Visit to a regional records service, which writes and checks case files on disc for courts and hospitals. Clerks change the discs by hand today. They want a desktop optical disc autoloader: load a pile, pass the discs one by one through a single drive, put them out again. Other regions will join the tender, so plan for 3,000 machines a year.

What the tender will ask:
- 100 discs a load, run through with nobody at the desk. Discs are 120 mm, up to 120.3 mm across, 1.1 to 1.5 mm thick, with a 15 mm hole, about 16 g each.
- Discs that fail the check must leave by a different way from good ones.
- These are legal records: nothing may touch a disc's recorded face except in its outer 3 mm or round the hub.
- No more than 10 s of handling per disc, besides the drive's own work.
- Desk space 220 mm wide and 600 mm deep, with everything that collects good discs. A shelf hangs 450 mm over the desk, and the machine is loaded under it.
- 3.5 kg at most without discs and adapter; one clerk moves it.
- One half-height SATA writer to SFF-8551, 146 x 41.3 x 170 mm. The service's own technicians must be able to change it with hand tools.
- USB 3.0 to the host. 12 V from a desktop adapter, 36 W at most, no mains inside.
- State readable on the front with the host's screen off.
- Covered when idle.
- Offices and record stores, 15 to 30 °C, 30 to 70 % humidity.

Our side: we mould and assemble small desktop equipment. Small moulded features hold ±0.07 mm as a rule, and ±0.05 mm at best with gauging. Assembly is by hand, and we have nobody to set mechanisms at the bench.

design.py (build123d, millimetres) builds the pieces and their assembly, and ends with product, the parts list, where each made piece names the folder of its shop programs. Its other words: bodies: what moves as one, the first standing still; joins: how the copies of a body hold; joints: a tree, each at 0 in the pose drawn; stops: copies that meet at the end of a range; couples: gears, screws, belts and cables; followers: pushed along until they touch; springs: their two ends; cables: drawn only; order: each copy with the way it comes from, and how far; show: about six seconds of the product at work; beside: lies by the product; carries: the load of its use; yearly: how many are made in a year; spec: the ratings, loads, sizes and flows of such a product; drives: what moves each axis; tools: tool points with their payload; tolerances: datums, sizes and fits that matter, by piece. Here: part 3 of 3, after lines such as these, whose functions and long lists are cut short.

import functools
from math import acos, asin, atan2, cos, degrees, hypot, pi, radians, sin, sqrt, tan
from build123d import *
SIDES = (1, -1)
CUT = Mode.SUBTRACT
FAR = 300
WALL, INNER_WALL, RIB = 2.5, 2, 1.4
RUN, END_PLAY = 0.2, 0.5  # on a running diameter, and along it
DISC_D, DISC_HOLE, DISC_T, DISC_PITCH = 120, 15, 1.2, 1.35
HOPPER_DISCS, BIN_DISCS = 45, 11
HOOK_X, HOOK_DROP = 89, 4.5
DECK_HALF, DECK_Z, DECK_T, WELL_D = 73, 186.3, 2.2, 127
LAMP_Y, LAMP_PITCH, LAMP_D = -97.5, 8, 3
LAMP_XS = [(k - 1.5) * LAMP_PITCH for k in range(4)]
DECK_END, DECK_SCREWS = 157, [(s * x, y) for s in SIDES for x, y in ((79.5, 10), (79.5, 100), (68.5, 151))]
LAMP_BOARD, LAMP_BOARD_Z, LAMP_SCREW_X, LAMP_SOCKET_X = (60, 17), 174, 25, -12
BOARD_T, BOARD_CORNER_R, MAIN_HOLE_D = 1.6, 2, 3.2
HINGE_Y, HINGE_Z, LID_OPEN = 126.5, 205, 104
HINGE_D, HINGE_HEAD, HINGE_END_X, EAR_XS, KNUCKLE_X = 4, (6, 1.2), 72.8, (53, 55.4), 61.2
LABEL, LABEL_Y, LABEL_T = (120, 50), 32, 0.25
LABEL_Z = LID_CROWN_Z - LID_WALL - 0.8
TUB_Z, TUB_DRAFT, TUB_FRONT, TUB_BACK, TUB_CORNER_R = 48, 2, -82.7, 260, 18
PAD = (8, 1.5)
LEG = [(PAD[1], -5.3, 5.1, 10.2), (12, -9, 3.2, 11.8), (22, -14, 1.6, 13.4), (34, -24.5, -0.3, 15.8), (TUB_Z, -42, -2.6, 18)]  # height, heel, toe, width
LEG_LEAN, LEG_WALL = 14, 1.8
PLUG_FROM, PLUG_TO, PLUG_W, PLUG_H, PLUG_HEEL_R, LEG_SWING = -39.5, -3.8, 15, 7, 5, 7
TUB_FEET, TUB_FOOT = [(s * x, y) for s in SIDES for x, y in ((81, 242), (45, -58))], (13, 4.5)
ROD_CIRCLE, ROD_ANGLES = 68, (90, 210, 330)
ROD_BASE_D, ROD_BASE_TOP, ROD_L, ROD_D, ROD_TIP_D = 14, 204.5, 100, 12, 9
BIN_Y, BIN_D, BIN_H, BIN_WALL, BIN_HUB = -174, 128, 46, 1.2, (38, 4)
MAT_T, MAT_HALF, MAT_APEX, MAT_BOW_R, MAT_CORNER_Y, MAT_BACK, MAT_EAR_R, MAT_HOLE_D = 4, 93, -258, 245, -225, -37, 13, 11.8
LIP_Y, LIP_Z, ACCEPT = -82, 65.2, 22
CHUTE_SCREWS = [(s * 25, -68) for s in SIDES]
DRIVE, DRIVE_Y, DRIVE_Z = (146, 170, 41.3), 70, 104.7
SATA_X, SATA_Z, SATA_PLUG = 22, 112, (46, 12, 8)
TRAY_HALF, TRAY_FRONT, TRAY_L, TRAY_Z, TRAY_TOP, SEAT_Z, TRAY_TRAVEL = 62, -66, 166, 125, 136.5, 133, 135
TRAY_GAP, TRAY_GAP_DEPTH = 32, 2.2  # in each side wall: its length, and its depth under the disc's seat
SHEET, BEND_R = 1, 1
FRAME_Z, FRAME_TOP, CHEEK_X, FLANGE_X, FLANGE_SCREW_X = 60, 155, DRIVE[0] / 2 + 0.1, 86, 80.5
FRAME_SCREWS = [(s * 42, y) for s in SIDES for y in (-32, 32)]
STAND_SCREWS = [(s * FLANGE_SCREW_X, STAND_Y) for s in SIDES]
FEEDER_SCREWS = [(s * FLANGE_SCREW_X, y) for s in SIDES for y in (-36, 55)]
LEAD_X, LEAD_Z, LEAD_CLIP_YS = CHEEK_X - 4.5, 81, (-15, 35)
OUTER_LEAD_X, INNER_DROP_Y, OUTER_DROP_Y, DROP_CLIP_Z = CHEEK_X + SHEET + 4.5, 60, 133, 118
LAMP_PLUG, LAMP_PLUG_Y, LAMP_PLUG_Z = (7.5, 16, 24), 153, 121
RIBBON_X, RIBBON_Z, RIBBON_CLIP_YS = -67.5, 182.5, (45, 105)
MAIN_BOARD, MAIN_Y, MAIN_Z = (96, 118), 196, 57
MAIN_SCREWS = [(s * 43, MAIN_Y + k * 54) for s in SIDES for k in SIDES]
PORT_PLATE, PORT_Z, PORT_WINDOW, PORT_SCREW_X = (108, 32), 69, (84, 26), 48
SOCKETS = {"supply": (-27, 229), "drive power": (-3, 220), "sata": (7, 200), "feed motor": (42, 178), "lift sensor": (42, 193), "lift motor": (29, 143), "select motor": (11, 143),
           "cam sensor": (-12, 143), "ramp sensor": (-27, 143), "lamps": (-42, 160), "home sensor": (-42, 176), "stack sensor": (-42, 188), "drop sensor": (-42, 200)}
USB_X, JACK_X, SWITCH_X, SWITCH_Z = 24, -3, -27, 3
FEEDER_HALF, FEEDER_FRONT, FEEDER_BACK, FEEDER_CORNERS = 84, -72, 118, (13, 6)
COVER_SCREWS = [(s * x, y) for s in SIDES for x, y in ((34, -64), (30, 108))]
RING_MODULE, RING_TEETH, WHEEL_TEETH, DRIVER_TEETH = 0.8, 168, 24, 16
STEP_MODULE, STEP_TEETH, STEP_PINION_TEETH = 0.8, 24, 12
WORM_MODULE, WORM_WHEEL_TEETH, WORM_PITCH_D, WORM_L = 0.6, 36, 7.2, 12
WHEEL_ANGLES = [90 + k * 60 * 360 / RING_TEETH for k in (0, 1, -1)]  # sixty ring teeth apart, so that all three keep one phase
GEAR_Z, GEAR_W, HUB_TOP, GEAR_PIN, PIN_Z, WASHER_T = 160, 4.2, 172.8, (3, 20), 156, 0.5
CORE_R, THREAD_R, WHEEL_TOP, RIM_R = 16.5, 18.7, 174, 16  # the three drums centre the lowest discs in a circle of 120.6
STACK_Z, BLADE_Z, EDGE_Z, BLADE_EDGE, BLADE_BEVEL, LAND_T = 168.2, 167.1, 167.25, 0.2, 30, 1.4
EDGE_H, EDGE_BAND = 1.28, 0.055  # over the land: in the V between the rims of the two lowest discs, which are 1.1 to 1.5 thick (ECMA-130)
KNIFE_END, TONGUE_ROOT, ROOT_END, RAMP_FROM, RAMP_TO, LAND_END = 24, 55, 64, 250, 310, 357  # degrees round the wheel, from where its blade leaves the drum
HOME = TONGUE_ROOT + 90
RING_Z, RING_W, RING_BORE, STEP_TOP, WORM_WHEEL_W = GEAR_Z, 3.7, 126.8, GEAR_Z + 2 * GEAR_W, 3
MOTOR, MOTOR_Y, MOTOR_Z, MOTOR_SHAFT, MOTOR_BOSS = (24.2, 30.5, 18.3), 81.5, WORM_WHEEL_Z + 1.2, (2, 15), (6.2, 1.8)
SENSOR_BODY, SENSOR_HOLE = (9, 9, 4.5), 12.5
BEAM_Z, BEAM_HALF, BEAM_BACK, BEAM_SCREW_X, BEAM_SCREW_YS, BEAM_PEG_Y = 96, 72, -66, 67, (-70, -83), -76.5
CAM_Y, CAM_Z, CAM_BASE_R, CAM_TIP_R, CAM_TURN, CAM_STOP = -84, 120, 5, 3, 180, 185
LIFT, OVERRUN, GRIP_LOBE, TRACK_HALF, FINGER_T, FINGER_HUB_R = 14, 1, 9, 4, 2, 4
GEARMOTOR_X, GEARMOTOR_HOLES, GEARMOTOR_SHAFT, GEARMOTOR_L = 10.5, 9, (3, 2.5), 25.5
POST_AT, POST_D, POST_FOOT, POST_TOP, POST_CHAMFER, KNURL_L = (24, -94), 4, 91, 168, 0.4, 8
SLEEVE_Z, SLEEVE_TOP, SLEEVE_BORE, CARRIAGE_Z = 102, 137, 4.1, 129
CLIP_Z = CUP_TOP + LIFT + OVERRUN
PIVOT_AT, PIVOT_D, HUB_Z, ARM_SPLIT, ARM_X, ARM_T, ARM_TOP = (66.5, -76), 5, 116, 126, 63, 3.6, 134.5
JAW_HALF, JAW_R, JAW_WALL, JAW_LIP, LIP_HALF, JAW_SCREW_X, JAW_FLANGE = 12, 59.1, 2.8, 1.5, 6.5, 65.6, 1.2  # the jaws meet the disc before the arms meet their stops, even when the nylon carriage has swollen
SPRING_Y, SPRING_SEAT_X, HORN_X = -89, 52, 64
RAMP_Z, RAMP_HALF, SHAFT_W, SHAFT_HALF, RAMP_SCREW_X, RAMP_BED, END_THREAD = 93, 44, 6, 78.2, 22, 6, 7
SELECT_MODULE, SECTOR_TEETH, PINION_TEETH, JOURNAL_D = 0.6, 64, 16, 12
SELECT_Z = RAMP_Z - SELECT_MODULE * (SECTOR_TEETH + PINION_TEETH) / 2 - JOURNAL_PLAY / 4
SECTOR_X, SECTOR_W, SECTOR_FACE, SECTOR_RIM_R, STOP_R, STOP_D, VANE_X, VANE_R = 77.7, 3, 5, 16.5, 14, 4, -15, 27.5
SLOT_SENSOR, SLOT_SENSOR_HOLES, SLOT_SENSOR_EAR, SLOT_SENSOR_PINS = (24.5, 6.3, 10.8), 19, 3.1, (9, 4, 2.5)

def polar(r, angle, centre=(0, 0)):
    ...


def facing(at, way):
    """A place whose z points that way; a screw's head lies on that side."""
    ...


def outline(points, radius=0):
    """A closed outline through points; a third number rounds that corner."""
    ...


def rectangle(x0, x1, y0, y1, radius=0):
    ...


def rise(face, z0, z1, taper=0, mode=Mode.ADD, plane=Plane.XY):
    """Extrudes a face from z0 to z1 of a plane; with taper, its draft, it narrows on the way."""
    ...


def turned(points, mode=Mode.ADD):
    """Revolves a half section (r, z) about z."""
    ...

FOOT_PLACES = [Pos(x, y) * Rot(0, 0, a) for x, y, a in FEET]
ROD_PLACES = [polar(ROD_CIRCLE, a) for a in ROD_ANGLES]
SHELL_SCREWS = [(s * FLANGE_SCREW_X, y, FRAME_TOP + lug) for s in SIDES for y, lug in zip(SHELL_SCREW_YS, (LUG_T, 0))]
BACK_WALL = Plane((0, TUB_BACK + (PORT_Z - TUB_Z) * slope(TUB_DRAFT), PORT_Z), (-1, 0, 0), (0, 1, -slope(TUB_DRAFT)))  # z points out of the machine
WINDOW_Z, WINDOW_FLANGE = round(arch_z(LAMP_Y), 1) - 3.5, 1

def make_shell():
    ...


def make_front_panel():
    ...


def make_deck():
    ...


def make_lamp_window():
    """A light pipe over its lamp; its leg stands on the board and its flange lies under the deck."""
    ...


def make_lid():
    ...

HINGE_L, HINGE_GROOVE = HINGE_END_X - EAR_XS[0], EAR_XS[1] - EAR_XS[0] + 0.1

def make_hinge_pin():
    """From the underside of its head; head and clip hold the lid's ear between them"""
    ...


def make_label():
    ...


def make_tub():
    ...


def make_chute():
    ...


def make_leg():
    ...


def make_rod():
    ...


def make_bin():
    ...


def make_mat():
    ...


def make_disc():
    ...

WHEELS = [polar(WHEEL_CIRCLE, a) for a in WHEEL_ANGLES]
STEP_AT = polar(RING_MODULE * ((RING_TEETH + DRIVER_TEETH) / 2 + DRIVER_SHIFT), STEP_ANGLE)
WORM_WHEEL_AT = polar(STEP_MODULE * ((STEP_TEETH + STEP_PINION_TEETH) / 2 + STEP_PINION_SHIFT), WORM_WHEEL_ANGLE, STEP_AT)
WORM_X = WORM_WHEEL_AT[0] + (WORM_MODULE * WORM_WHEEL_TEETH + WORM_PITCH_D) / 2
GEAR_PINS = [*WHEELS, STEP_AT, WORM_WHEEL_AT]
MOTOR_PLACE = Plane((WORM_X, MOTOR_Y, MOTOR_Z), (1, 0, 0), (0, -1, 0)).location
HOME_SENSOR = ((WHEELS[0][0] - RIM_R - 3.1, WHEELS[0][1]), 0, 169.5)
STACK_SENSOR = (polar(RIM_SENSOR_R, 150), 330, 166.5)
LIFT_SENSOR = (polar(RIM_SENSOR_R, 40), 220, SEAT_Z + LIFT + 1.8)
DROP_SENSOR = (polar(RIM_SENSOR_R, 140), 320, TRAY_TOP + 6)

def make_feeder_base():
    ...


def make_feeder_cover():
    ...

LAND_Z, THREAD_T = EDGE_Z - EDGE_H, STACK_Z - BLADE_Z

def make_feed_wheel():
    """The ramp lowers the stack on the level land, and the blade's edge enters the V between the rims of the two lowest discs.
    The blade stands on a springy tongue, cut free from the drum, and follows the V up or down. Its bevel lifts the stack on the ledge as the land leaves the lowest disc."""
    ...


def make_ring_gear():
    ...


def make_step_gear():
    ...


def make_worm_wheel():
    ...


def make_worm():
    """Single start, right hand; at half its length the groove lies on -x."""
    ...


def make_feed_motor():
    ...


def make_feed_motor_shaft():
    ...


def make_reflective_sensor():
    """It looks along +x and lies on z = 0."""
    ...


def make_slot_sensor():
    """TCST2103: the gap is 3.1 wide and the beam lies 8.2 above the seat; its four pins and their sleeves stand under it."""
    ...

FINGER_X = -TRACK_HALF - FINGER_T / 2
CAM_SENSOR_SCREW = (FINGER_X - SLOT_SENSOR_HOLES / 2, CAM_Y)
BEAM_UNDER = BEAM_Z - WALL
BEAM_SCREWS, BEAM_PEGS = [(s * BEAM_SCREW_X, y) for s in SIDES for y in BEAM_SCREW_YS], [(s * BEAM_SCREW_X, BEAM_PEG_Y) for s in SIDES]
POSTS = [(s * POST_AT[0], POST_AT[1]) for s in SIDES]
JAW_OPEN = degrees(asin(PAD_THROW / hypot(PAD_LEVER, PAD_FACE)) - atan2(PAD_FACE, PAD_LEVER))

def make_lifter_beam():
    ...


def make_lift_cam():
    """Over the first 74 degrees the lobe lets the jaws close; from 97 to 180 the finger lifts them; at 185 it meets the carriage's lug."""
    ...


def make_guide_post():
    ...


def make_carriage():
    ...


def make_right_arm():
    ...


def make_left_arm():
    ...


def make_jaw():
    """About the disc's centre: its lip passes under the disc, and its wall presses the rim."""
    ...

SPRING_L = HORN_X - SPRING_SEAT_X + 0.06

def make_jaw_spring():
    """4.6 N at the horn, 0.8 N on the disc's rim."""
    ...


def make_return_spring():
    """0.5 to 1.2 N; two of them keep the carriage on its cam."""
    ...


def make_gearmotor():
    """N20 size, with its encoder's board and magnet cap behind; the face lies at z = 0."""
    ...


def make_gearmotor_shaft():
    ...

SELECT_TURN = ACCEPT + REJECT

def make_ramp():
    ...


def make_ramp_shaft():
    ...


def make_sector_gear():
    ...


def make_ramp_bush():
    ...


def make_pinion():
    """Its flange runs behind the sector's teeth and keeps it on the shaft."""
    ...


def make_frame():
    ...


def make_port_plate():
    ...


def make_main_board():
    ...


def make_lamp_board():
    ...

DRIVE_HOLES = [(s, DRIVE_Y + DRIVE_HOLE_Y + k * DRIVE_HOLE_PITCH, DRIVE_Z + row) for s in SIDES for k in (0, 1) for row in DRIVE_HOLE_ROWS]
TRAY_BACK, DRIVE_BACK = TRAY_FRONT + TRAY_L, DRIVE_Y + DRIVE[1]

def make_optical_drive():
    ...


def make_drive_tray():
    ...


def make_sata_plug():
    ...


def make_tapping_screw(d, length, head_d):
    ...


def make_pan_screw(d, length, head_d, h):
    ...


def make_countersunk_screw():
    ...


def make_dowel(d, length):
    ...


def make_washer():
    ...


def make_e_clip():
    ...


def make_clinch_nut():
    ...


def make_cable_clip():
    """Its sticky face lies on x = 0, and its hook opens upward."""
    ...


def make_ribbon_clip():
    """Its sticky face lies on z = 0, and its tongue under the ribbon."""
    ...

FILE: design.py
def make_lamp_plug():
    """A mated pair with its latch; the sticky face lies on x = 0."""
    depth, width, length = LAMP_PLUG
    with BuildPart() as plug:
        rise(rectangle(-depth, 0, -width / 2, width / 2, 0.5), -length / 2, length / 2)
        rise(rectangle(-depth - 2, -depth, -2.5, 2.5), -2, length / 2 - 2)
    return plug.part


def make_foot(d, h):
    with BuildPart() as foot:
        turned([(0, 0), (d / 2, 0), (0.42 * d, -h), (0, -h)])
    return foot.part


def make_rocker_switch():
    with BuildPart() as switch:
        rise(rectangle(-9.5, 9.5, -6.35, 6.35), 0, -11)
        rise(rectangle(-10.5, 10.5, -7.5, 7.5), 0, 2)
        rise(outline([(-8.3, 2), (8.3, 2), (8.3, 5.1), (0, 3.2), (-8.3, 2.6)]), -5, 5, plane=Plane.XZ)
        for s in SIDES:
            rise(rectangle(s * 3.1, s * 3.9, -2.4, 2.4), -11, -17.1)
    return switch.part


def make_power_socket():
    with BuildPart() as socket:
        turned([(0, -13), (3.25, -13), (3.25, -8), (4, -8), (4, 0), (5, 0), (5, 2), (2.85, 2), (2.85, -7), (1, -7), (1, 1), (0, 1)])
    return socket.part


def make_socket_nut():
    with BuildPart() as nut:
        with BuildSketch():
            RegularPolygon(6.5, 6, major_radius=False)
            Circle(4, mode=CUT)
        extrude(amount=4)
    return nut.part


# ---------------------------------------------------------------- assembly


def sensor_place(sensor):
    at, angle, z = sensor
    return Pos(*at, z) * Rot(0, 0, angle) * Rot(0 if z > FRAME_TOP else 180, 0, 0)


UP, DOWN, RIGHT, LEFT, FRONT, REAR = (0, 0, 1), (0, 0, -1), (1, 0, 0), (-1, 0, 0), (0, -1, 0), (0, 1, 0)
LID_PLACE = Pos(0, HINGE_Y, HINGE_Z) * Rot(-LID_OPEN, 0, 0) * Pos(0, -HINGE_Y, -HINGE_Z)
CAM_PLACE = Pos(0, CAM_Y, CAM_Z) * Plane.YZ.location
LIFT_MOTOR_PLACE = Plane((GEARMOTOR_X, CAM_Y, CAM_Z), DOWN, LEFT).location
SELECT_MOTOR_PLACE = Pos(CHEEK_X, 0, SELECT_Z) * Plane.YZ.location
RAMP_PLACE = Pos(0, 0, RAMP_Z) * Rot(ACCEPT, 0, 0)
HINGE_PLACES = [Plane((s * EAR_XS[0], HINGE_Y, HINGE_Z), REAR, (s, 0, 0)).location for s in SIDES]
PLATE_PLACE = BACK_WALL.offset(-WALL - SHEET).location
ARM_PLACES = [Pos(s * PIVOT_AT[0], PIVOT_AT[1]) * Rot(0, 0, -s * JAW_OPEN) for s in SIDES]
JAW_PLACES = [place * Pos(-s * PIVOT_AT[0], -PIVOT_AT[1]) * Rot(0, 0, 90 - 90 * s) for s, place in zip(SIDES, ARM_PLACES)]
SENSOR_PLACES = [sensor_place(sensor) for sensor in (HOME_SENSOR, STACK_SENSOR, LIFT_SENSOR, DROP_SENSOR)]

if __name__ == "__main__":
    leg, rod, disc, window = make_leg(), make_rod(), make_disc(), make_lamp_window()
    wheel, post, jaw, spring = make_feed_wheel(), make_guide_post(), make_jaw(), make_jaw_spring()
    hinge_pin, return_spring = make_hinge_pin(), make_return_spring()
    gearmotor, output, reflective, slotted = make_gearmotor(), make_gearmotor_shaft(), make_reflective_sensor(), make_slot_sensor()
    screw, short_screw, small_screw = make_tapping_screw(2.9, 9.5, 5.5), make_tapping_screw(2.9, 8, 5.5), make_tapping_screw(2.2, 6.5, 4.2)
    collar_screw, m3_screw, drive_screw, ramp_screw = make_tapping_screw(2.2, 8, 7), make_pan_screw(3, 6, 5.6, 2.4), make_pan_screw(3, 5, 5.6, 2.4), make_countersunk_screw()
    wall_screw, cheek_screw = make_pan_screw(1.6, 4, 3.2, 1.3), make_pan_screw(1.6, 3, 3.2, 1.3)
    gear_pin, washer, clip, nut = make_dowel(*GEAR_PIN), make_washer(), make_e_clip(), make_clinch_nut()
    pad, foot, cable_clip, ribbon_clip = make_foot(*PAD), make_foot(*TUB_FOOT), make_cable_clip(), make_ribbon_clip()
    assembly = Compound(children=[
        Pos() * make_tub(),  # Tub-1
        Pos() * make_shell(),  # Shell-1
        Pos() * make_front_panel(),  # Front panel-1
        Pos() * make_deck(),  # Deck-1
        Pos() * make_chute(),  # Chute-1
        LID_PLACE * make_lid(),  # Lid-1
        LID_PLACE * Pos(0, LABEL_Y, LABEL_Z - LABEL_T) * make_label(),  # Label-1
        *[place * hinge_pin for place in HINGE_PLACES],  # Hinge pin
        *[place * Rot(0, -LEG_LEAN, 0) * leg for place in FOOT_PLACES],  # Leg
        *[place * Pos(0, 0, PAD[1]) * pad for place in FOOT_PLACES],  # Leg pad
        *[Pos(*at, TUB_Z) * foot for at in TUB_FEET],  # Tub foot
        *[Pos(*at, ROD_BASE_TOP) * Rot(0, 0, a) * rod for at, a in zip(ROD_PLACES, ROD_ANGLES)],  # Rod
        *[Pos(x, LAMP_Y, WINDOW_Z) * window for x in LAMP_XS],  # Lamp window
        Pos(0, LAMP_Y, LAMP_BOARD_Z) * make_lamp_board(),  # Lamp board-1
        Pos() * make_mat(),  # Mat-1
        Pos(0, BIN_Y, MAT_T) * make_bin(),  # Bin-1
        *[Pos(0, 0, STACK_Z + k * DISC_PITCH) * disc for k in range(HOPPER_DISCS)],  # Disc
        *[Pos(0, BIN_Y, MAT_T + BIN_HUB[1] + k * DISC_PITCH) * disc for k in range(BIN_DISCS)],  # Disc
        Pos() * make_feeder_base(),  # Feeder base-1
        Pos() * make_feeder_cover(),  # Feeder cover-1
        *[Pos(*at, PIN_Z) * gear_pin for at in GEAR_PINS],  # Gear pin
        *[Pos(*at, GEAR_Z - WASHER_T) * washer for at in GEAR_PINS],  # Thrust washer
        *[Pos(*at) * Rot(0, 0, a + 180 - HOME) * wheel for at, a in zip(WHEELS, WHEEL_ANGLES)],  # Feed wheel
        Pos(0, 0, RING_Z) * make_ring_gear(),  # Ring gear-1
        Pos(*STEP_AT) * make_step_gear(),  # Step gear-1
        Pos(*WORM_WHEEL_AT) * make_worm_wheel(),  # Worm wheel-1
        MOTOR_PLACE * Pos(0, 0, MOTOR_Y - WORM_WHEEL_AT[1] - WORM_L / 2) * make_worm(),  # Worm-1
        MOTOR_PLACE * make_feed_motor(),  # Feed motor-1
        MOTOR_PLACE * make_feed_motor_shaft(),  # Feed motor shaft-1
        *[place * reflective for place in SENSOR_PLACES],  # Reflective sensor
        Pos() * make_lifter_beam(),  # Lifter beam-1
        *[Pos(*at, POST_FOOT) * post for at in POSTS],  # Guide post
        *[Pos(*at, CLIP_Z) * Rot(0, 0, 90) * clip for at in POSTS],  # E-clip
        *[place * Pos(0, 0, HINGE_GROOVE) * clip for place in HINGE_PLACES],  # E-clip
        *[Pos(*at, SLEEVE_TOP) * return_spring for at in POSTS],  # Return spring
        Pos() * make_carriage(),  # Carriage-1
        ARM_PLACES[0] * make_right_arm(),  # Right arm-1
        ARM_PLACES[1] * make_left_arm(),  # Left arm-1
        *[place * jaw for place in JAW_PLACES],  # Jaw
        *[facing((s * (HORN_X - SPRING_L), SPRING_Y, ARM_SPLIT), (s, 0, 0)) * spring for s in SIDES],  # Jaw spring
        CAM_PLACE * make_lift_cam(),  # Lift cam-1
        *[place * gearmotor for place in (LIFT_MOTOR_PLACE, SELECT_MOTOR_PLACE)],  # Gearmotor
        *[place * output for place in (LIFT_MOTOR_PLACE * Rot(0, 0, 90), SELECT_MOTOR_PLACE)],  # Gearmotor shaft
        *[Pos(*at) * slotted for at in ((FINGER_X, CAM_Y, BEAM_Z), (VANE_X, 0, FRAME_Z + SHEET))],  # Slot sensor
        RAMP_PLACE * make_ramp(),  # Ramp-1
        RAMP_PLACE * make_ramp_shaft(),  # Ramp shaft-1
        RAMP_PLACE * facing((0, 0, 0), LEFT) * make_ramp_bush(),  # Ramp bush-1
        Pos(0, 0, RAMP_Z) * Plane.YZ.location * make_sector_gear(),  # Sector gear-1
        Pos(0, 0, SELECT_Z) * Plane.YZ.location * make_pinion(),  # Pinion-1
        Pos() * make_frame(),  # Frame-1
        *[Pos(s * CHEEK_X, y, LEAD_Z) * Rot(0, 0, 90 - 90 * s) * cable_clip for s in SIDES for y in LEAD_CLIP_YS],  # Cable clip
        *[Pos(s * CHEEK_X, INNER_DROP_Y, DROP_CLIP_Z) * Rot(90, 0, 90 - 90 * s) * cable_clip for s in SIDES],  # Cable clip
        *[Pos(s * (CHEEK_X + SHEET), OUTER_DROP_Y, DROP_CLIP_Z) * Rot(90, 0, 90 + 90 * s) * cable_clip for s in SIDES],  # Cable clip
        *[Pos(RIBBON_X, y, DECK_Z - DECK_T) * ribbon_clip for y in RIBBON_CLIP_YS],  # Ribbon clip
        Pos(-CHEEK_X - SHEET, LAMP_PLUG_Y, LAMP_PLUG_Z) * make_lamp_plug(),  # Lamp plug-1
        Pos() * make_optical_drive(),  # Optical drive-1
        Pos() * make_drive_tray(),  # Drive tray-1
        Pos(SATA_X, DRIVE_BACK, SATA_Z) * make_sata_plug(),  # SATA plug-1
        Pos(0, MAIN_Y, MAIN_Z) * make_main_board(),  # Main board-1
        PLATE_PLACE * make_port_plate(),  # Port plate-1
        PLATE_PLACE * Pos(-SWITCH_X, SWITCH_Z, SHEET) * make_rocker_switch(),  # Power switch-1
        PLATE_PLACE * Pos(-JACK_X, SWITCH_Z, SHEET) * make_power_socket(),  # Power socket-1
        PLATE_PLACE * Pos(-JACK_X, SWITCH_Z, -4) * make_socket_nut(),  # Socket nut-1
        *[Pos(*at, FRAME_Z + SHEET) * nut for at in FRAME_SCREWS],  # Clinch nut
        *[PLATE_PLACE * facing((s * PORT_SCREW_X, 0, 0), DOWN) * nut for s in SIDES],  # Clinch nut
        *[facing((*at, FRAME_Z - WALL), DOWN) * m3_screw for at in FRAME_SCREWS],  # Frame screw
        *[BACK_WALL.location * Pos(s * PORT_SCREW_X, 0) * m3_screw for s in SIDES],  # Frame screw
        *[facing((s * (SECTOR_X + SECTOR_W), 0, RAMP_Z), (s, 0, 0)) * m3_screw for s in SIDES],  # Frame screw
        *[facing((s * (CHEEK_X + SHEET), y, z), (s, 0, 0)) * drive_screw for s, y, z in DRIVE_HOLES[::2]],  # Drive screw
        *[RAMP_PLACE * Pos(s * RAMP_SCREW_X, 0, RAMP_BED) * ramp_screw for s in SIDES],  # Ramp screw
        *[LIFT_MOTOR_PLACE * Pos(s * GEARMOTOR_HOLES / 2, 0, INNER_WALL) * wall_screw for s in SIDES],  # Lift motor screw
        *[SELECT_MOTOR_PLACE * Pos(s * GEARMOTOR_HOLES / 2, 0, SHEET) * cheek_screw for s in SIDES],  # Select motor screw
        *[facing((s * PIVOT_AT[0], PIVOT_AT[1], HUB_Z - 0.2), DOWN) * collar_screw for s in SIDES],  # Pivot screw
        *[facing((*at, FRAME_TOP), DOWN) * screw for at in COVER_SCREWS],  # Screw
        *[facing((*at, BEAM_UNDER - SHEET), DOWN) * screw for at in BEAM_SCREWS],  # Screw
        *[facing((x, y, FRAME_TOP - SHEET), DOWN) * screw for x, y, _ in SHELL_SCREWS],  # Screw
        *[Pos(*at, FRAME_Z + SHEET) * screw for at in STAND_SCREWS],  # Screw
        *[facing((*at, TUB_Z), DOWN) * screw for at in CHUTE_SCREWS],  # Screw
        Pos(*CAM_SENSOR_SCREW, BEAM_Z + SLOT_SENSOR_EAR) * screw,  # Screw
        *[Pos(*at, MAIN_Z + BOARD_T) * short_screw for at in MAIN_SCREWS],  # Short screw
        *[Pos(VANE_X + s * SLOT_SENSOR_HOLES / 2, 0, FRAME_Z + SHEET + SLOT_SENSOR_EAR) * short_screw for s in SIDES],  # Short screw
        *[facing((*at, FRAME_TOP - SHEET), DOWN) * short_screw for at in FEEDER_SCREWS],  # Short screw
        *[place * Pos(-SENSOR_HOLE, 0, 2) * small_screw for place in SENSOR_PLACES],  # Small screw
        *[place * Pos(JAW_SCREW_X, 0, ARM_TOP + JAW_FLANGE) * small_screw for place in JAW_PLACES],  # Small screw
        *[facing((*at, DECK_Z - DECK_T), DOWN) * small_screw for at in DECK_SCREWS],  # Small screw
        *[facing((s * LAMP_SCREW_X, LAMP_Y, LAMP_BOARD_Z), DOWN) * small_screw for s in SIDES],  # Small screw
    ])


# ---------------------------------------------------------------- product


def copies(name, first, last=None):
    return [f"{name}-{k}" for k in range(first, (last or first) + 1)]


def step(what, way, travel=FAR):
    return {"put": [what] if isinstance(what, str) else what, "from": list(way), "travel": travel}


def made(name, material, finish, **more):
    return name, {"folder": name.lower().replace(" ", "_"), "material": material, "finish": finish, **more}


def bought(name, what, finish="zinc steel", **more):
    return name, {"bought": what, "finish": finish, **more}


def tapped(d, pitch, mouth, end):
    return {"male": False, "d": d, "pitch": pitch, "from": list(mouth), "to": list(end)}


def hinge(name, on, at, axis, **more):
    return {"name": name, "type": "hinge", "on": on, "moves": name, "at": list(at), "axis": list(axis), **more}


def slide(name, on, at, axis, travel, **more):
    return {"name": name, "type": "slide", "on": on, "moves": name, "at": list(at), "axis": list(axis), "range": [0, travel], **more}


def geared(follows, drive, ratio, *between):
    return {"follows": follows, "drive": drive, "ratio": ratio, "between": list(between)}


def lead(d, finish, *points):
    return {"d": d, "finish": finish, "through": [["frame", list(p)] for p in points]}


def plugged(name, dx=0, dy=0):
    """The last stretch of a lead, down into its socket on the main board."""
    x, y = SOCKETS[name]
    return (x + dx, y + dy, MAIN_Z + 15), (x + dx, y + dy, MAIN_Z + 8)


def along_cheek(s, dz=0):
    return [(s * LEAD_X, y, LEAD_Z + dz) for y in (LEAD_CLIP_YS[0] - 6, *LEAD_CLIP_YS, 80, FEEDER_BACK)]


def down_inside(s):
    """From under the feeder down the cheek, ahead of the drive, and back under its rail."""
    return [(s * x, y, z) for x, y, z in ((64, 58, 142), (LEAD_X, INNER_DROP_Y, 132), (LEAD_X, INNER_DROP_Y, 102), (LEAD_X, 65, 93), (LEAD_X, 78, 89), (LEAD_X, 125, 89), (60, 150, 90))]


def down_outside(s, dy=0):
    """From the feeder's back over the cheek, down its outside, and in under the drive's rail: the drive slides in between such leads."""
    return [(s * x, OUTER_DROP_Y + dy + y, z) for x, y, z in ((72, 0, 156), (OUTER_LEAD_X, 0, 144), (OUTER_LEAD_X, 0, 106), (75, 2, 98), (66, 9, 95), (54, 25, 94))]


def swung_in(k, place):
    """A leg goes in heel first, and swings up until its toe latches."""
    turn = {"at": list((place * Pos(LEG[-1][1], 0, TUB_Z)).position), "axis": list(Plane(place).y_dir), "angle": LEG_SWING}
    return {**step(f"Leg-{k}", DOWN), "turn": turn}


def pair(starts, way, socket, pins=((1, 0), (-1, 0))):
    """A red and a black wire from a motor's two tags, side by side to its socket."""
    return [lead(1.2, finish, *start, *[(x + s * 0.5, y + s * 0.3, z + s * 0.5) for x, y, z in way], *plugged(socket, *pin))
            for s, finish, start, pin in zip(SIDES, (RED, BLACK), starts, pins)]


WHITE, LIGHT_GREY, BLUE_GREY, DARK = "#e2e2e4 plastic", "#cfd1d6 plastic", "#8a8e9f plastic", "#33353a plastic"
RED, BLACK, GREY = "#b3261e plastic", "black plastic", "grey plastic"
IVORY, STEEL = "#f1efe6 plastic", "galvanised steel DX51D"
POM = "acetal (POM)"
DRIVE_NAME = (f"half-height SATA BD writer with its tray motor, 5 V and 12 V, autoloader version: no front trim, tray {2 * TRAY_HALF} wide with {TRAY_TRAVEL} of travel, "
              f"seat {SEAT_Z - DRIVE_Z:.1f} over the base, a gripper gap {TRAY_GAP} long and {TRAY_GAP_DEPTH} under the seat in each side wall")
MOTOR_NAME = "brushed DC motor, size 280, knurled 2 mm shaft, 12 V, 5200 rpm, 5.5 mN m"
GEARMOTOR_NAME = "N20 geared motor 298:1 with two-channel Hall encoder, 12 V, 90 rpm, 0.07 N m"
HOPPER, IN_BIN = copies("Disc", 1, HOPPER_DISCS), copies("Disc", HOPPER_DISCS + 1, HOPPER_DISCS + BIN_DISCS)
RAMP_UP = (0, -sin(radians(ACCEPT)), cos(radians(ACCEPT)))
OUT, IN = tuple(BACK_WALL.z_dir), tuple(-BACK_WALL.z_dir)
LID_INSIDE = (0, -sin(radians(LID_OPEN)), -cos(radians(LID_OPEN)))
LAMP_PLUG_X = -CHEEK_X - SHEET - LAMP_PLUG[0] / 2
# The lamps' ribbon runs under the deck and ends in a loop of 300 on the drive, so that it is plugged while the top lies beside the machine
LAMP_WAY = [(-14, -83, 172), (-28, -79, 178), (-44, -76, 181.8), (-64, -64, 182), (-77, -48, 182), (-77.5, -26, 182), (-71, 0, 182), *[(RIBBON_X, y, RIBBON_Z) for y in (RIBBON_CLIP_YS[0] - 10, RIBBON_CLIP_YS[1] + 6)],
            (-71, 122, 182), (-71, 135, 177), (-66, 165, 168), (-50, 215, 156), (-20, 235, 152), (10, 220, 151), (12, 190, 151), (-10, 168, 151), (-45, 160, 151), (-74, 154, 150.5), (LAMP_PLUG_X, LAMP_PLUG_Y, 141)]
LIFT_MOTOR_BACK, SELECT_MOTOR_BACK = GEARMOTOR_X + GEARMOTOR_L, CHEEK_X - GEARMOTOR_L
MOTOR_PINS = ((-5, 0), (-3, 0))  # of a gearmotor's six-pin plug

product = {
    "name": "Optical disc autoloader",
    "yearly": 3000,
    "pieces": dict([
        made("Tub", "ABS", BLUE_GREY), made("Shell", "ABS", WHITE), made("Front panel", "ABS", WHITE), made("Deck", "ABS", LIGHT_GREY),
        made("Chute", POM, BLUE_GREY), made("Lid", "PC", "#7f8399 plastic"), made("Hinge pin", "stainless steel 420", "stainless steel"), made("Label", "PET", "#c6c8c6 plastic"), made("Leg", "ABS", BLUE_GREY),
        made("Rod", "PC", "clear"), made("Lamp window", "PC", "clear"), made("Mat", "foam", "#2b2b2e rubber"), made("Bin", "PP", "clear"),
        made("Feeder base", "ABS", WHITE), made("Feeder cover", "ABS", WHITE), made("Feed wheel", POM, IVORY), made("Ring gear", POM, DARK),
        made("Step gear", "PA6", IVORY), made("Worm wheel", POM, IVORY), made("Worm", "brass C360", "brass"),
        made("Lifter beam", "ABS", DARK), made("Guide post", "stainless steel 303", "stainless steel"), made("Carriage", "PA6", "#5a5e66 plastic"),
        made("Right arm", POM, IVORY), made("Left arm", POM, IVORY), made("Jaw", POM, IVORY), made("Jaw spring", "stainless steel 304", "stainless steel"), made("Lift cam", "PBT-GF30", DARK),
        made("Return spring", "stainless steel 304", "stainless steel"), made("Ramp", POM, BLUE_GREY), made("Ramp shaft", "aluminium 6061-T6", "aluminium", threads=[
            *[tapped(3, 0.5, (s * RAMP_SCREW_X, 0, SHAFT_W / 2), (s * RAMP_SCREW_X, 0, -SHAFT_W / 2)) for s in SIDES], *[tapped(3, 0.5, (s * SHAFT_HALF, 0, 0), (s * (SHAFT_HALF - END_THREAD), 0, 0)) for s in SIDES]]),
        made("Ramp bush", POM, IVORY), made("Sector gear", POM, IVORY), made("Pinion", "PA6", DARK),
        made("Frame", STEEL, "zinc steel"), made("Port plate", STEEL, "zinc steel"),
        made("Main board", "FR4", "green"), made("Lamp board", "FR4", "green"),
        bought("Optical drive", DRIVE_NAME, material="steel", grams=640, threads=[tapped(3, 0.5, (s * DRIVE[0] / 2, y, z), (s * (DRIVE[0] / 2 - 6), y, z)) for s, y, z in DRIVE_HOLES]),
        bought("Drive tray", DRIVE_NAME, "black plastic", material="ABS", grams=60),
        bought("SATA plug", "right-angle SATA plug, 7 + 15 pins", "black plastic", material="PVC", grams=8),
        bought("Feed motor", MOTOR_NAME, material="steel", grams=41), bought("Feed motor shaft", MOTOR_NAME, "steel", material="steel", grams=1.4),
        bought("Gearmotor", GEARMOTOR_NAME, "brass", material="steel", grams=10, threads=[tapped(1.6, 0.35, (s * GEARMOTOR_HOLES / 2, 0, 0), (s * GEARMOTOR_HOLES / 2, 0, -2.6)) for s in SIDES]),
        bought("Gearmotor shaft", GEARMOTOR_NAME, "steel", material="steel", grams=1),
        bought("Reflective sensor", "reflective infrared sensor with resistor and leads, 5 V 20 mA", "black plastic", material="PC", grams=1),
        bought("Slot sensor", "slotted infrared sensor TCST2103 with resistor and leads, 5 V 20 mA", "black plastic", material="PC", grams=1),
        bought("Power switch", "SWITCH rocker", "black plastic"), bought("Power socket", "JACK 5.5x2.1", "black plastic"), bought("Socket nut", "ISO4035 M8x1"),
        bought("Disc", "recordable disc, 120 mm", "#b4b4ba chrome", material="PC", grams=16, prop=True),
        bought("Gear pin", "ISO2338 3x20", "steel"), bought("Thrust washer", "NYLON M3", IVORY), bought("E-clip", "DIN6799 3.2", "blackened steel"),
        bought("Leg pad", "FOOT 8x1.5", "#6a6d78 rubber"), bought("Tub foot", "FOOT 13x4.5", "#8a8e9f rubber"), bought("Clinch nut", "CLINCH M3"),
        bought("Cable clip", "self-adhesive cable clip, 6 mm", IVORY, material="PA6", grams=0.3), bought("Ribbon clip", "self-adhesive flat cable clip, 7 mm", IVORY, material="PA6", grams=0.2),
        bought("Lamp plug", "keyed in-line plug and socket, JST SM, 5 poles, on a self-adhesive mount", "black plastic", material="PA6", grams=2),
        # The screws in the ramp's shaft and in the gearmotors have a locking patch
        bought("Frame screw", "ISO7045 M3x6"), bought("Drive screw", "ISO7045 M3x5"), bought("Ramp screw", "ISO10642 M3x8"),
        bought("Lift motor screw", "ISO7045 M1.6x4"), bought("Select motor screw", "ISO7045 M1.6x3"),
        bought("Screw", "TAPPING 2.9x9.5"), bought("Short screw", "TAPPING 2.9x8"), bought("Small screw", "TAPPING 2.2x6.5"),
        bought("Pivot screw", "collar-head screw for plastics 2.2 x 8", material="steel", grams=0.6, threads=[{"male": True, "d": 2.2, "pitch": -1, "from": [0, 0, 0], "to": [0, 0, -8]}]),
    ]),
    "bodies": {
        "frame": ["Tub-1"],
        "lid": ["Lid-1", "Label-1", *copies("Hinge pin", 1, 2), *copies("E-clip", 3, 4)],
        "feed": ["Feed wheel-1"], "left wheel": ["Feed wheel-2"], "right wheel": ["Feed wheel-3"], "ring": ["Ring gear-1"],
        "step gear": ["Step gear-1"], "worm wheel": ["Worm wheel-1"], "feed rotor": ["Worm-1", "Feed motor shaft-1"],
        "tray": ["Drive tray-1"],
        "lift cam": ["Lift cam-1", "Gearmotor shaft-1"], "lift": ["Carriage-1", *copies("Pivot screw", 1, 2)],
        "right jaw": ["Right arm-1", "Jaw-1", "Small screw-5"], "left jaw": ["Left arm-1", "Jaw-2", "Small screw-6"],
        "select": ["Ramp-1", "Ramp shaft-1", "Ramp bush-1", "Sector gear-1", *copies("Ramp screw", 1, 2), *copies("Frame screw", 7, 8)], "select pinion": ["Pinion-1", "Gearmotor shaft-2"],
        "stack": HOPPER, **{f"rod {k}": [f"Rod-{k}"] for k in (1, 2, 3)},
    },
    "joins": [
        ["Label-1", "Lid-1", "glue"], ["Worm-1", "Feed motor shaft-1", "press"], ["Power switch-1", "Port plate-1", "snap"],
        ["Lift cam-1", "Gearmotor shaft-1", "press"], ["Pinion-1", "Gearmotor shaft-2", "press"],  # push fits: the flat drives, a cheek or flange retains
        ["SATA plug-1", "Optical drive-1", "press"],  # a plug, held by its contacts and pulled by hand
        *[[c, "Deck-1", "press"] for c in copies("Lamp window", 1, 4)],  # a push fit until the board shuts them in
        *[[c, "Feeder base-1", "press"] for c in copies("Gear pin", 1, 5)],  # a push fit until the cover shuts them in
        *[[c, "Frame-1", "glue"] for c in (*copies("Cable clip", 1, 8), "Lamp plug-1")], *[[c, "Deck-1", "glue"] for c in copies("Ribbon clip", 1, 2)],
        *[[c, "Lifter beam-1", "press"] for c in copies("Guide post", 1, 2)],
        *[[f"Clinch nut-{k}", "Frame-1" if k < 5 else "Port plate-1", "press"] for k in range(1, 7)],
        *[join for k in range(1, 5) for join in ([f"Leg-{k}", "Tub-1", "snap"], [f"Leg pad-{k}", f"Leg-{k}", "glue"], [f"Tub foot-{k}", "Tub-1", "glue"])],
        ["Bin-1", "Mat-1", "rests"], [IN_BIN[0], "Bin-1", "rests"],
        *[[upper, lower, "rests"] for pile in (HOPPER, IN_BIN) for lower, upper in zip(pile, pile[1:])],
    ],

    "joints": [
        hinge("feed", "frame", (*WHEELS[0], STACK_Z), DOWN), hinge("left wheel", "frame", (*WHEELS[1], STACK_Z), DOWN), hinge("right wheel", "frame", (*WHEELS[2], STACK_Z), DOWN),
        hinge("ring", "frame", (0, 0, RING_Z + RING_W / 2), DOWN), hinge("step gear", "frame", (*STEP_AT, STEP_TOP), DOWN), hinge("worm wheel", "frame", (*WORM_WHEEL_AT, STEP_TOP), DOWN),
        hinge("feed rotor", "frame", (WORM_X, MOTOR_Y, MOTOR_Z), REAR),
        slide("tray", "frame", (0, DRIVE_Y + 15, SEAT_Z), REAR, TRAY_TRAVEL),
        hinge("lift cam", "frame", (GEARMOTOR_X, CAM_Y, CAM_Z), LEFT, range=[0, CAM_STOP]),  # the sensor gives 0, the encoder counts to the top
        slide("lift", "frame", (*POSTS[1], CARRIAGE_Z), UP, LIFT + OVERRUN),
        hinge("right jaw", "lift", (*PIVOT_AT, ARM_SPLIT), UP, range=[0, JAW_OPEN]), hinge("left jaw", "lift", (-PIVOT_AT[0], PIVOT_AT[1], ARM_SPLIT), DOWN, range=[0, JAW_OPEN]),
        hinge("select", "frame", (0, 0, RAMP_Z), LEFT, range=[0, SELECT_TURN]), hinge("select pinion", "frame", (CHEEK_X, 0, SELECT_Z), LEFT),
        # the lid shuts once the rods are pulled and the discs above their bases are lifted out
        hinge("lid", "frame", (0, HINGE_Y, HINGE_Z), RIGHT, range=[0, LID_OPEN], holds_by="hand"),
        slide("stack", "frame", (0, 0, STACK_Z), UP, 250, loose=True),  # as it is lifted out; at work its discs leave downward, one by one
        *[slide(f"rod {k + 1}", "frame", (*at, ROD_BASE_TOP), UP, 230, loose=True) for k, at in enumerate(ROD_PLACES)],
    ],
    "stops": [
        {"joint": "lid", "at": 0, "between": ["Lid-1", "Shell-1"]}, {"joint": "lid", "at": LID_OPEN, "between": ["Lid-1", "Shell-1"]},
        *[{"joint": "tray", "at": at, "between": ["Drive tray-1", "Optical drive-1"]} for at in (0, TRAY_TRAVEL)],
        {"joint": "lift", "at": 0, "between": ["Carriage-1", "Lifter beam-1"]}, {"joint": "lift", "at": LIFT + OVERRUN, "between": ["Carriage-1", "E-clip-1"]},
        {"joint": "lift cam", "at": CAM_STOP, "between": ["Lift cam-1", "Carriage-1"]},
        {"joint": "right jaw", "at": JAW_OPEN, "between": ["Right arm-1", "Carriage-1"]}, {"joint": "left jaw", "at": JAW_OPEN, "between": ["Left arm-1", "Carriage-1"]},
        *[{"joint": "select", "at": at, "between": ["Sector gear-1", "Frame-1"]} for at in (0, SELECT_TURN)],
    ],
    "couples": [
        geared("ring", "feed", -WHEEL_TEETH / RING_TEETH, "Ring gear-1", "Feed wheel-1"),
        geared("left wheel", "ring", -RING_TEETH / WHEEL_TEETH, "Feed wheel-2", "Ring gear-1"),
        geared("right wheel", "ring", -RING_TEETH / WHEEL_TEETH, "Feed wheel-3", "Ring gear-1"),
        geared("step gear", "ring", -RING_TEETH / DRIVER_TEETH, "Step gear-1", "Ring gear-1"),
        geared("worm wheel", "step gear", -STEP_TEETH / STEP_PINION_TEETH, "Worm wheel-1", "Step gear-1"),
        geared("feed rotor", "worm wheel", WORM_WHEEL_TEETH, "Worm-1", "Worm wheel-1"),
        geared("select pinion", "select", -SECTOR_TEETH / PINION_TEETH, "Pinion-1", "Sector gear-1"),
    ],
    "followers": [
        {"joint": "lift", "between": ["Carriage-1", "Lift cam-1"], "toward": -1},
        {"joint": "right jaw", "between": ["Right arm-1", "Lift cam-1"], "toward": 1},
        {"joint": "left jaw", "between": ["Left arm-1", "Lift cam-1"], "toward": 1},
    ],
    "springs": [
        *[{"copy": f"Jaw spring-{k}", "from": ["lift", [s * (HORN_X - SPRING_L), SPRING_Y, ARM_SPLIT]], "to": [body, [s * HORN_X, SPRING_Y, ARM_SPLIT]]} for k, s, body in ((1, 1, "right jaw"), (2, -1, "left jaw"))],
        *[{"copy": f"Return spring-{k}", "from": ["lift", [*at, SLEEVE_TOP]], "to": ["frame", [*at, CLIP_Z]]} for k, at in enumerate(POSTS, 1)],
    ],
    # Each peak is what the driver's current limit lets the motor give in a jam. Cam and ramp are braked by their encoders' count, short of their stops.
    "drives": [
        {"joint": "feed", "by": ["Feed motor-1", "Feed motor shaft-1"], "rated": 0.25, "peak": 0.35, "speed": 285},  # 108:1, greased, 43% efficient; a full stack asks 0.21, and 0.25 as the blades enter
        {"joint": "tray", "by": ["Optical drive-1", "Drive tray-1"], "rated": 5, "peak": 8, "speed": 135},
        {"joint": "lift cam", "by": ["Gearmotor-1", "Gearmotor shaft-1"], "rated": 0.07, "peak": 0.11, "speed": 540},  # springs, weight and friction ask 0.045
        {"joint": "select", "by": ["Gearmotor-2", "Gearmotor shaft-2"], "rated": 0.25, "peak": 0.4, "speed": 135},
    ],
    "tools": [{"on": "Jaw-1", "at": [0, 0, SEAT_Z], "payload_kg": 0.016}, {"on": "Drive tray-1", "at": [0, 0, SEAT_Z], "payload_kg": 0.016}],
    # Rails. 12 V, 5 A adapter: socket, rocker switch (it cuts all drives), then a 2.5 A fuse and a series transistor against reversed poles on the main board.
    # 5 V, 2.5 A: TPS5430 from 12 V, for the optical drive and the sensors. 3.3 V, 0.5 A: AMS1117 from 5 V, for hub, SATA bridge and controller.
    # 1.1 V, 1 A: TLV62569 from 5 V, for the cores of hub and bridge.
    # Feed motor (limited to 0.5 A), lift motor and select motor (0.3 A): a DRV8871 each on 12 V, by a red and a black wire.
    # The lift and select motors' encoders: 3.3 V and two inputs of the controller each, by a four-core lead in the motor's six-pin plug.
    # Optical drive with its tray motor: 12 V and 5 V by the SATA power lead, commands by the SATA data lead.
    # The plugs on the boards, and the cores of the SATA and sensor leads, are not drawn
    # Home, stack, lift, drop, cam and ramp sensor: a three-core lead each to an input of the controller. Lamps: a five-core ribbon from four outputs, through an in-line plug.
    # All leads are plugged into the main board from above while the drive's bay is empty; the SATA leads then go on the drive's back.
    "cables": [
        lead(1.6, RED, (JACK_X - 1.5, 244.6, 72.9), (JACK_X - 2.5, 238, 74), (-13, 232, 75), (SWITCH_X + 4.5, 235, 74), (SWITCH_X + 3.5, 240.4, 72.7)),
        lead(1.6, RED, (SWITCH_X - 3.5, 240.4, 72.7), (SWITCH_X - 6, 235, 73.5), (-39, 232, 76), (-43, 230, 83), (-38, 229, 89), (-30.5, 229, 86), (-28.3, 229, 79), *plugged("supply", -1.25)),
        lead(1.6, BLACK, (JACK_X + 1.5, 244.6, 72.9), (JACK_X + 1, 235, 77), (-10, 227, 83), (-20, 227, 82), *plugged("supply", 1.25)),
        lead(3, BLACK, (SATA_X - 8, 247, SATA_Z - 4), (SATA_X - 9, 245.5, 100), (8, 237, 91), (0, 225, 83), *plugged("drive power")),
        lead(2.2, RED, (SATA_X + 14, 247, SATA_Z - 4), (SATA_X + 14, 246, 100), (30, 234, 92), (11, 206, 86), *plugged("sata")),
        *pair([[(WORM_X + s * 8.5, MOTOR_Y + MOTOR[1] + 2, MOTOR_Z), (WORM_X + s * 8, 122, MOTOR_Z - 0.5)] for s in SIDES],
              [(67, 129, 165), *down_outside(1), (44, 172, 88), (42, 177, 81)], "feed motor", ((0, 1), (0, -1))),
        *pair([[(LIFT_MOTOR_BACK, CAM_Y, CAM_Z + s * 5.2), (LIFT_MOTOR_BACK + 5, CAM_Y, CAM_Z + s * 5.2 - 0.3)] for s in SIDES],
              [(46, -82, 112), (52, -74, 106), (60, -64, 104.5), (67, -54, 99), *along_cheek(1, 1.2), (60, 136, 82), (30, 143, 81)], "lift motor", MOTOR_PINS),
        lead(2, GREY, (LIFT_MOTOR_BACK, CAM_Y + 3.8, CAM_Z - 4.8), (42, -79.5, 112), (49, -73, 107), (58, -62, 105), (66, -52, 97), *along_cheek(1, -1), (60, 134, 80), (37, 142, 80), *plugged("lift motor", 2)),
        *pair([[(SELECT_MOTOR_BACK, s * 5.2, SELECT_Z), (SELECT_MOTOR_BACK - 5.5, s * 5.2, SELECT_Z + s * 0.7)] for s in SIDES],
              [(39, 9, 68), (44, 17, 68), (54, 26, 68), (67, 40, 70), (LEAD_X, 60, 76), (LEAD_X, 120, 76), (58, 139, 85), (13, 143, 84)], "select motor", MOTOR_PINS),
        lead(2, GREY, (SELECT_MOTOR_BACK, 4.8, SELECT_Z - 3.8), (44, 8, 65), (45, 15, 65), (55, 24, 65), (68, 39, 67), (LEAD_X, 60, 73), (LEAD_X, 120, 73), (58, 141, 87), (20, 144, 87), *plugged("select motor", 2)),
        lead(2, GREY, (FINGER_X, CAM_Y, BEAM_Z - SLOT_SENSOR_PINS[2]), (-7.5, -85.5, 88.4), (-15, -87.5, 85.5), (-44, -87, 86), (-60, -80, 86), (-68, -66, 86), (-LEAD_X, -45, 85), *along_cheek(-1), (-58, 137, 85), (-20, 143, 84), *plugged("cam sensor")),
        lead(2, GREY, (VANE_X, 0, FRAME_Z + SHEET - SLOT_SENSOR_PINS[2]), (-18.3, 1.7, 54.6), (-26, 5.5, 52.6), (-50, 16, 53.5), (-66, 32, 54), (-LEAD_X, 48, 57), (-LEAD_X, 66, 67), (-LEAD_X, 90, 75), (-LEAD_X, 118, 76), (-60, 136, 80), (-35, 143, 81), *plugged("ramp sensor")),
        lead(2, GREY, (-25, 81.3, 172), (-27, 88, 171.5), (-38, 101, 168), (-41, 122, 167), (-52, 133, 164), *down_outside(-1, 1.1), (-44, 172, 86), *plugged("home sensor")),
        lead(2, GREY, (-58.4, 38.9, 169), (-58, 50, 169), (-52, 95, 168), (-49, 121, 167), (-57, 130, 164), *down_outside(-1, -1.1), (-45, 182, 86), *plugged("stack sensor")),
        lead(2, GREY, (-49.2, 47.1, 140.3), (-54, 54, 141.5), *down_inside(-1), (-47, 192, 86), *plugged("drop sensor")),
        lead(2, GREY, (49.2, 47.1, 146.5), (54, 54, 145.5), *down_inside(1), (47, 186, 86), *plugged("lift sensor")),
        *[lead(0.9, GREY if k > -2 else RED, (LAMP_SOCKET_X + 2 * k, LAMP_Y + 9, LAMP_BOARD_Z - 2.5), *[(x + 0.9 * k, y + 0.6 * k, z) for x, y, z in LAMP_WAY], (LAMP_PLUG_X, LAMP_PLUG_Y + 2.5 * k, LAMP_PLUG_Z + LAMP_PLUG[2] / 2)) for k in range(-2, 3)],
        *[lead(0.9, GREY if k > -2 else RED, *[(x, LAMP_PLUG_Y + y + 2 * k, z) for x, y, z in ((LAMP_PLUG_X, 0, LAMP_PLUG_Z - LAMP_PLUG[2] / 2), (-77, 0, 101), (-68, 2, 88), (-48, 6, 81))], *plugged("lamps", 0, 2 * k)) for k in range(-2, 3)],
    ],
    "order": [
        {"group": "feeder", "steps": [
            {"put": ["Feeder base-1"]}, step(copies("Gear pin", 1, 5), UP), step(copies("Thrust washer", 1, 5), UP), step("Ring gear-1", UP), step("Step gear-1", UP), step("Worm wheel-1", UP),
            {"group": "feed motor", "steps": [{"put": ["Feed motor-1", "Feed motor shaft-1"]}, step("Worm-1", FRONT)]}, step("@feed motor", UP),
            step(copies("Feed wheel", 1, 3), UP), step(copies("Reflective sensor", 1, 2), UP), step(copies("Small screw", 1, 2), UP),
            step("Feeder cover-1", UP), step(copies("Screw", 1, 4), DOWN), step(copies("Reflective sensor", 3, 4), DOWN), step(copies("Small screw", 3, 4), DOWN)]},
        {"group": "carriage", "steps": [
            {"put": ["Carriage-1"]}, step(["Right arm-1", "Left arm-1"], DOWN), step(copies("Pivot screw", 1, 2), DOWN), step(copies("Jaw spring", 1, 2), FRONT),
            step(copies("Jaw", 1, 2), UP), step(copies("Small screw", 5, 6), UP)]},
        {"group": "lifter", "steps": [
            {"put": ["Lifter beam-1"]}, step(["Gearmotor-1", "Gearmotor shaft-1"], RIGHT), step(copies("Lift motor screw", 1, 2), LEFT), {"put": ["Lift cam-1"], "path": [[-12, 0, 0], [0, 0, 60]]},
            step("Slot sensor-1", FRONT), step("Screw-17", UP), step(copies("Guide post", 1, 2), UP), step("@carriage", UP),
            step(copies("Return spring", 1, 2), UP), step(copies("E-clip", 1, 2), FRONT)]},
        {"group": "chassis", "steps": [
            {"put": ["Frame-1"]}, step(copies("Clinch nut", 1, 4), UP), step("Slot sensor-2", UP), step(copies("Short screw", 5, 6), UP),
            {"put": ["Gearmotor-2", "Gearmotor shaft-2"], "path": [[-21, 0, 0], [0, 0, 100]]}, step(copies("Select motor screw", 1, 2), RIGHT), step("Pinion-1", RIGHT),
            {"put": copies("Cable clip", 1, 2), "path": [[-12, 0, 0], [0, 0, 100]]}, {"put": copies("Cable clip", 3, 4), "path": [[12, 0, 0], [0, 0, 100]]}, step(copies("Cable clip", 5, 8), UP), step("Lamp plug-1", LEFT),
            {"group": "ramp shaft", "steps": [{"put": ["Ramp shaft-1"]}, step("Sector gear-1", RIGHT), step("Frame screw-7", RIGHT)]},
            step("@ramp shaft", RIGHT), step("Ramp bush-1", LEFT), step("Frame screw-8", LEFT),
            step("Ramp-1", RAMP_UP), step(copies("Ramp screw", 1, 2), RAMP_UP),
            step("@lifter", UP), step(copies("Screw", 5, 8), DOWN), step("@feeder", UP), step(copies("Short screw", 7, 10), DOWN)]},
        {"group": "top", "steps": [
            {"put": ["Shell-1"]},
            {"group": "deck", "steps": [{"put": ["Deck-1"]}, step(copies("Lamp window", 1, 4), DOWN), step("Lamp board-1", DOWN), step(copies("Small screw", 13, 14), DOWN), step(copies("Ribbon clip", 1, 2), DOWN)]},
            step("@deck", DOWN), step(copies("Small screw", 7, 12), DOWN),
            {"group": "lid", "steps": [{"put": ["Lid-1"]}, step("Label-1", LID_INSIDE)]}, step("@lid", UP),
            *[{"put": [f"Hinge pin-{k}"], "path": [[-s * (HINGE_L + 2), 0, 0], [0, -40, 0], [0, 0, 220]]} for k, s in enumerate(SIDES, 1)],
            {"put": copies("E-clip", 3, 4), "path": [[0, -40, 0], [0, 0, 220]]}]},
        {"put": ["Tub-1"]}, step(copies("Tub foot", 1, 4), DOWN), step("Chute-1", UP), step(copies("Screw", 15, 16), DOWN),
        {"group": "port plate", "steps": [{"put": ["Port plate-1"]}, step(copies("Clinch nut", 5, 6), IN)]}, step("@port plate", tuple(BACK_WALL.y_dir)), step(copies("Frame screw", 5, 6), OUT),
        {"put": ["Main board-1"], "path": [[0, -6, 0], [0, 0, 80]]}, step(copies("Short screw", 1, 4), UP),
        step("Power socket-1", OUT), {"put": ["Socket nut-1"], "path": [[12 * v for v in IN], [0, 0, 60]]}, step("Power switch-1", OUT),
        step("@chassis", UP), step(copies("Frame screw", 1, 4), DOWN), step(copies("Screw", 13, 14), UP),
        step(["Optical drive-1", "Drive tray-1"], REAR), step(copies("Drive screw", 1, 2), RIGHT), step(copies("Drive screw", 3, 4), LEFT), step("SATA plug-1", REAR),
        {"put": ["Front panel-1"], "path": [[0, 0, HOOK_DROP], [0, -60, 0]]}, step("@top", UP), step(copies("Screw", 9, 12), DOWN),
        *[swung_in(k, place) for k, place in enumerate(FOOT_PLACES, 1)], step(copies("Leg pad", 1, 4), DOWN), step(copies("Rod", 1, 3), UP), step("Mat-1", DOWN), step("Bin-1", FRONT),
        *[{"put": [c], "path": [[0, 0, 45 - k * DISC_PITCH], [0, -140, 0]]} for k, c in enumerate(IN_BIN)], *[step(c, UP) for c in HOPPER],
    ],
    "show": [
        {"move": {"feed": 360}, "seconds": 1.4}, {"move": {"tray": TRAY_TRAVEL}, "seconds": 1}, {"light": True, "seconds": 0.3}, {"move": {"tray": 0}, "seconds": 1},
        {"move": {"lift cam": CAM_TURN}, "seconds": 0.6}, {"move": {"tray": TRAY_TRAVEL, "select": SELECT_TURN}, "seconds": 1}, {"move": {"lift cam": 0}, "seconds": 0.6}, {"move": {"select": 0}, "seconds": 0.6},
    ],
    "carries": [{"on": copies("Feed wheel", 1, 3), "newtons": 17}],  # a hundred discs
    # The blade's height is gauged from the land, and set by the steel of the wheel's mould
    "tolerances": {"Feed wheel": {"datums": [[*polar(CORE_R + 1, LAND_END - 10), LAND_Z], [(GEAR_PIN[0] + RUN) / 2, 0, LAND_Z]],
                                  "features": [{"at": [*polar(CORE_R + 1, KNIFE_END - 4), BLADE_Z], "place": EDGE_BAND}]}},
    "beside": ["Mat-1"],
    "spec": {"grams": 3050, "volts": 12, "watts": 36},  # the mass is an estimate by groups, without discs and adapter
}
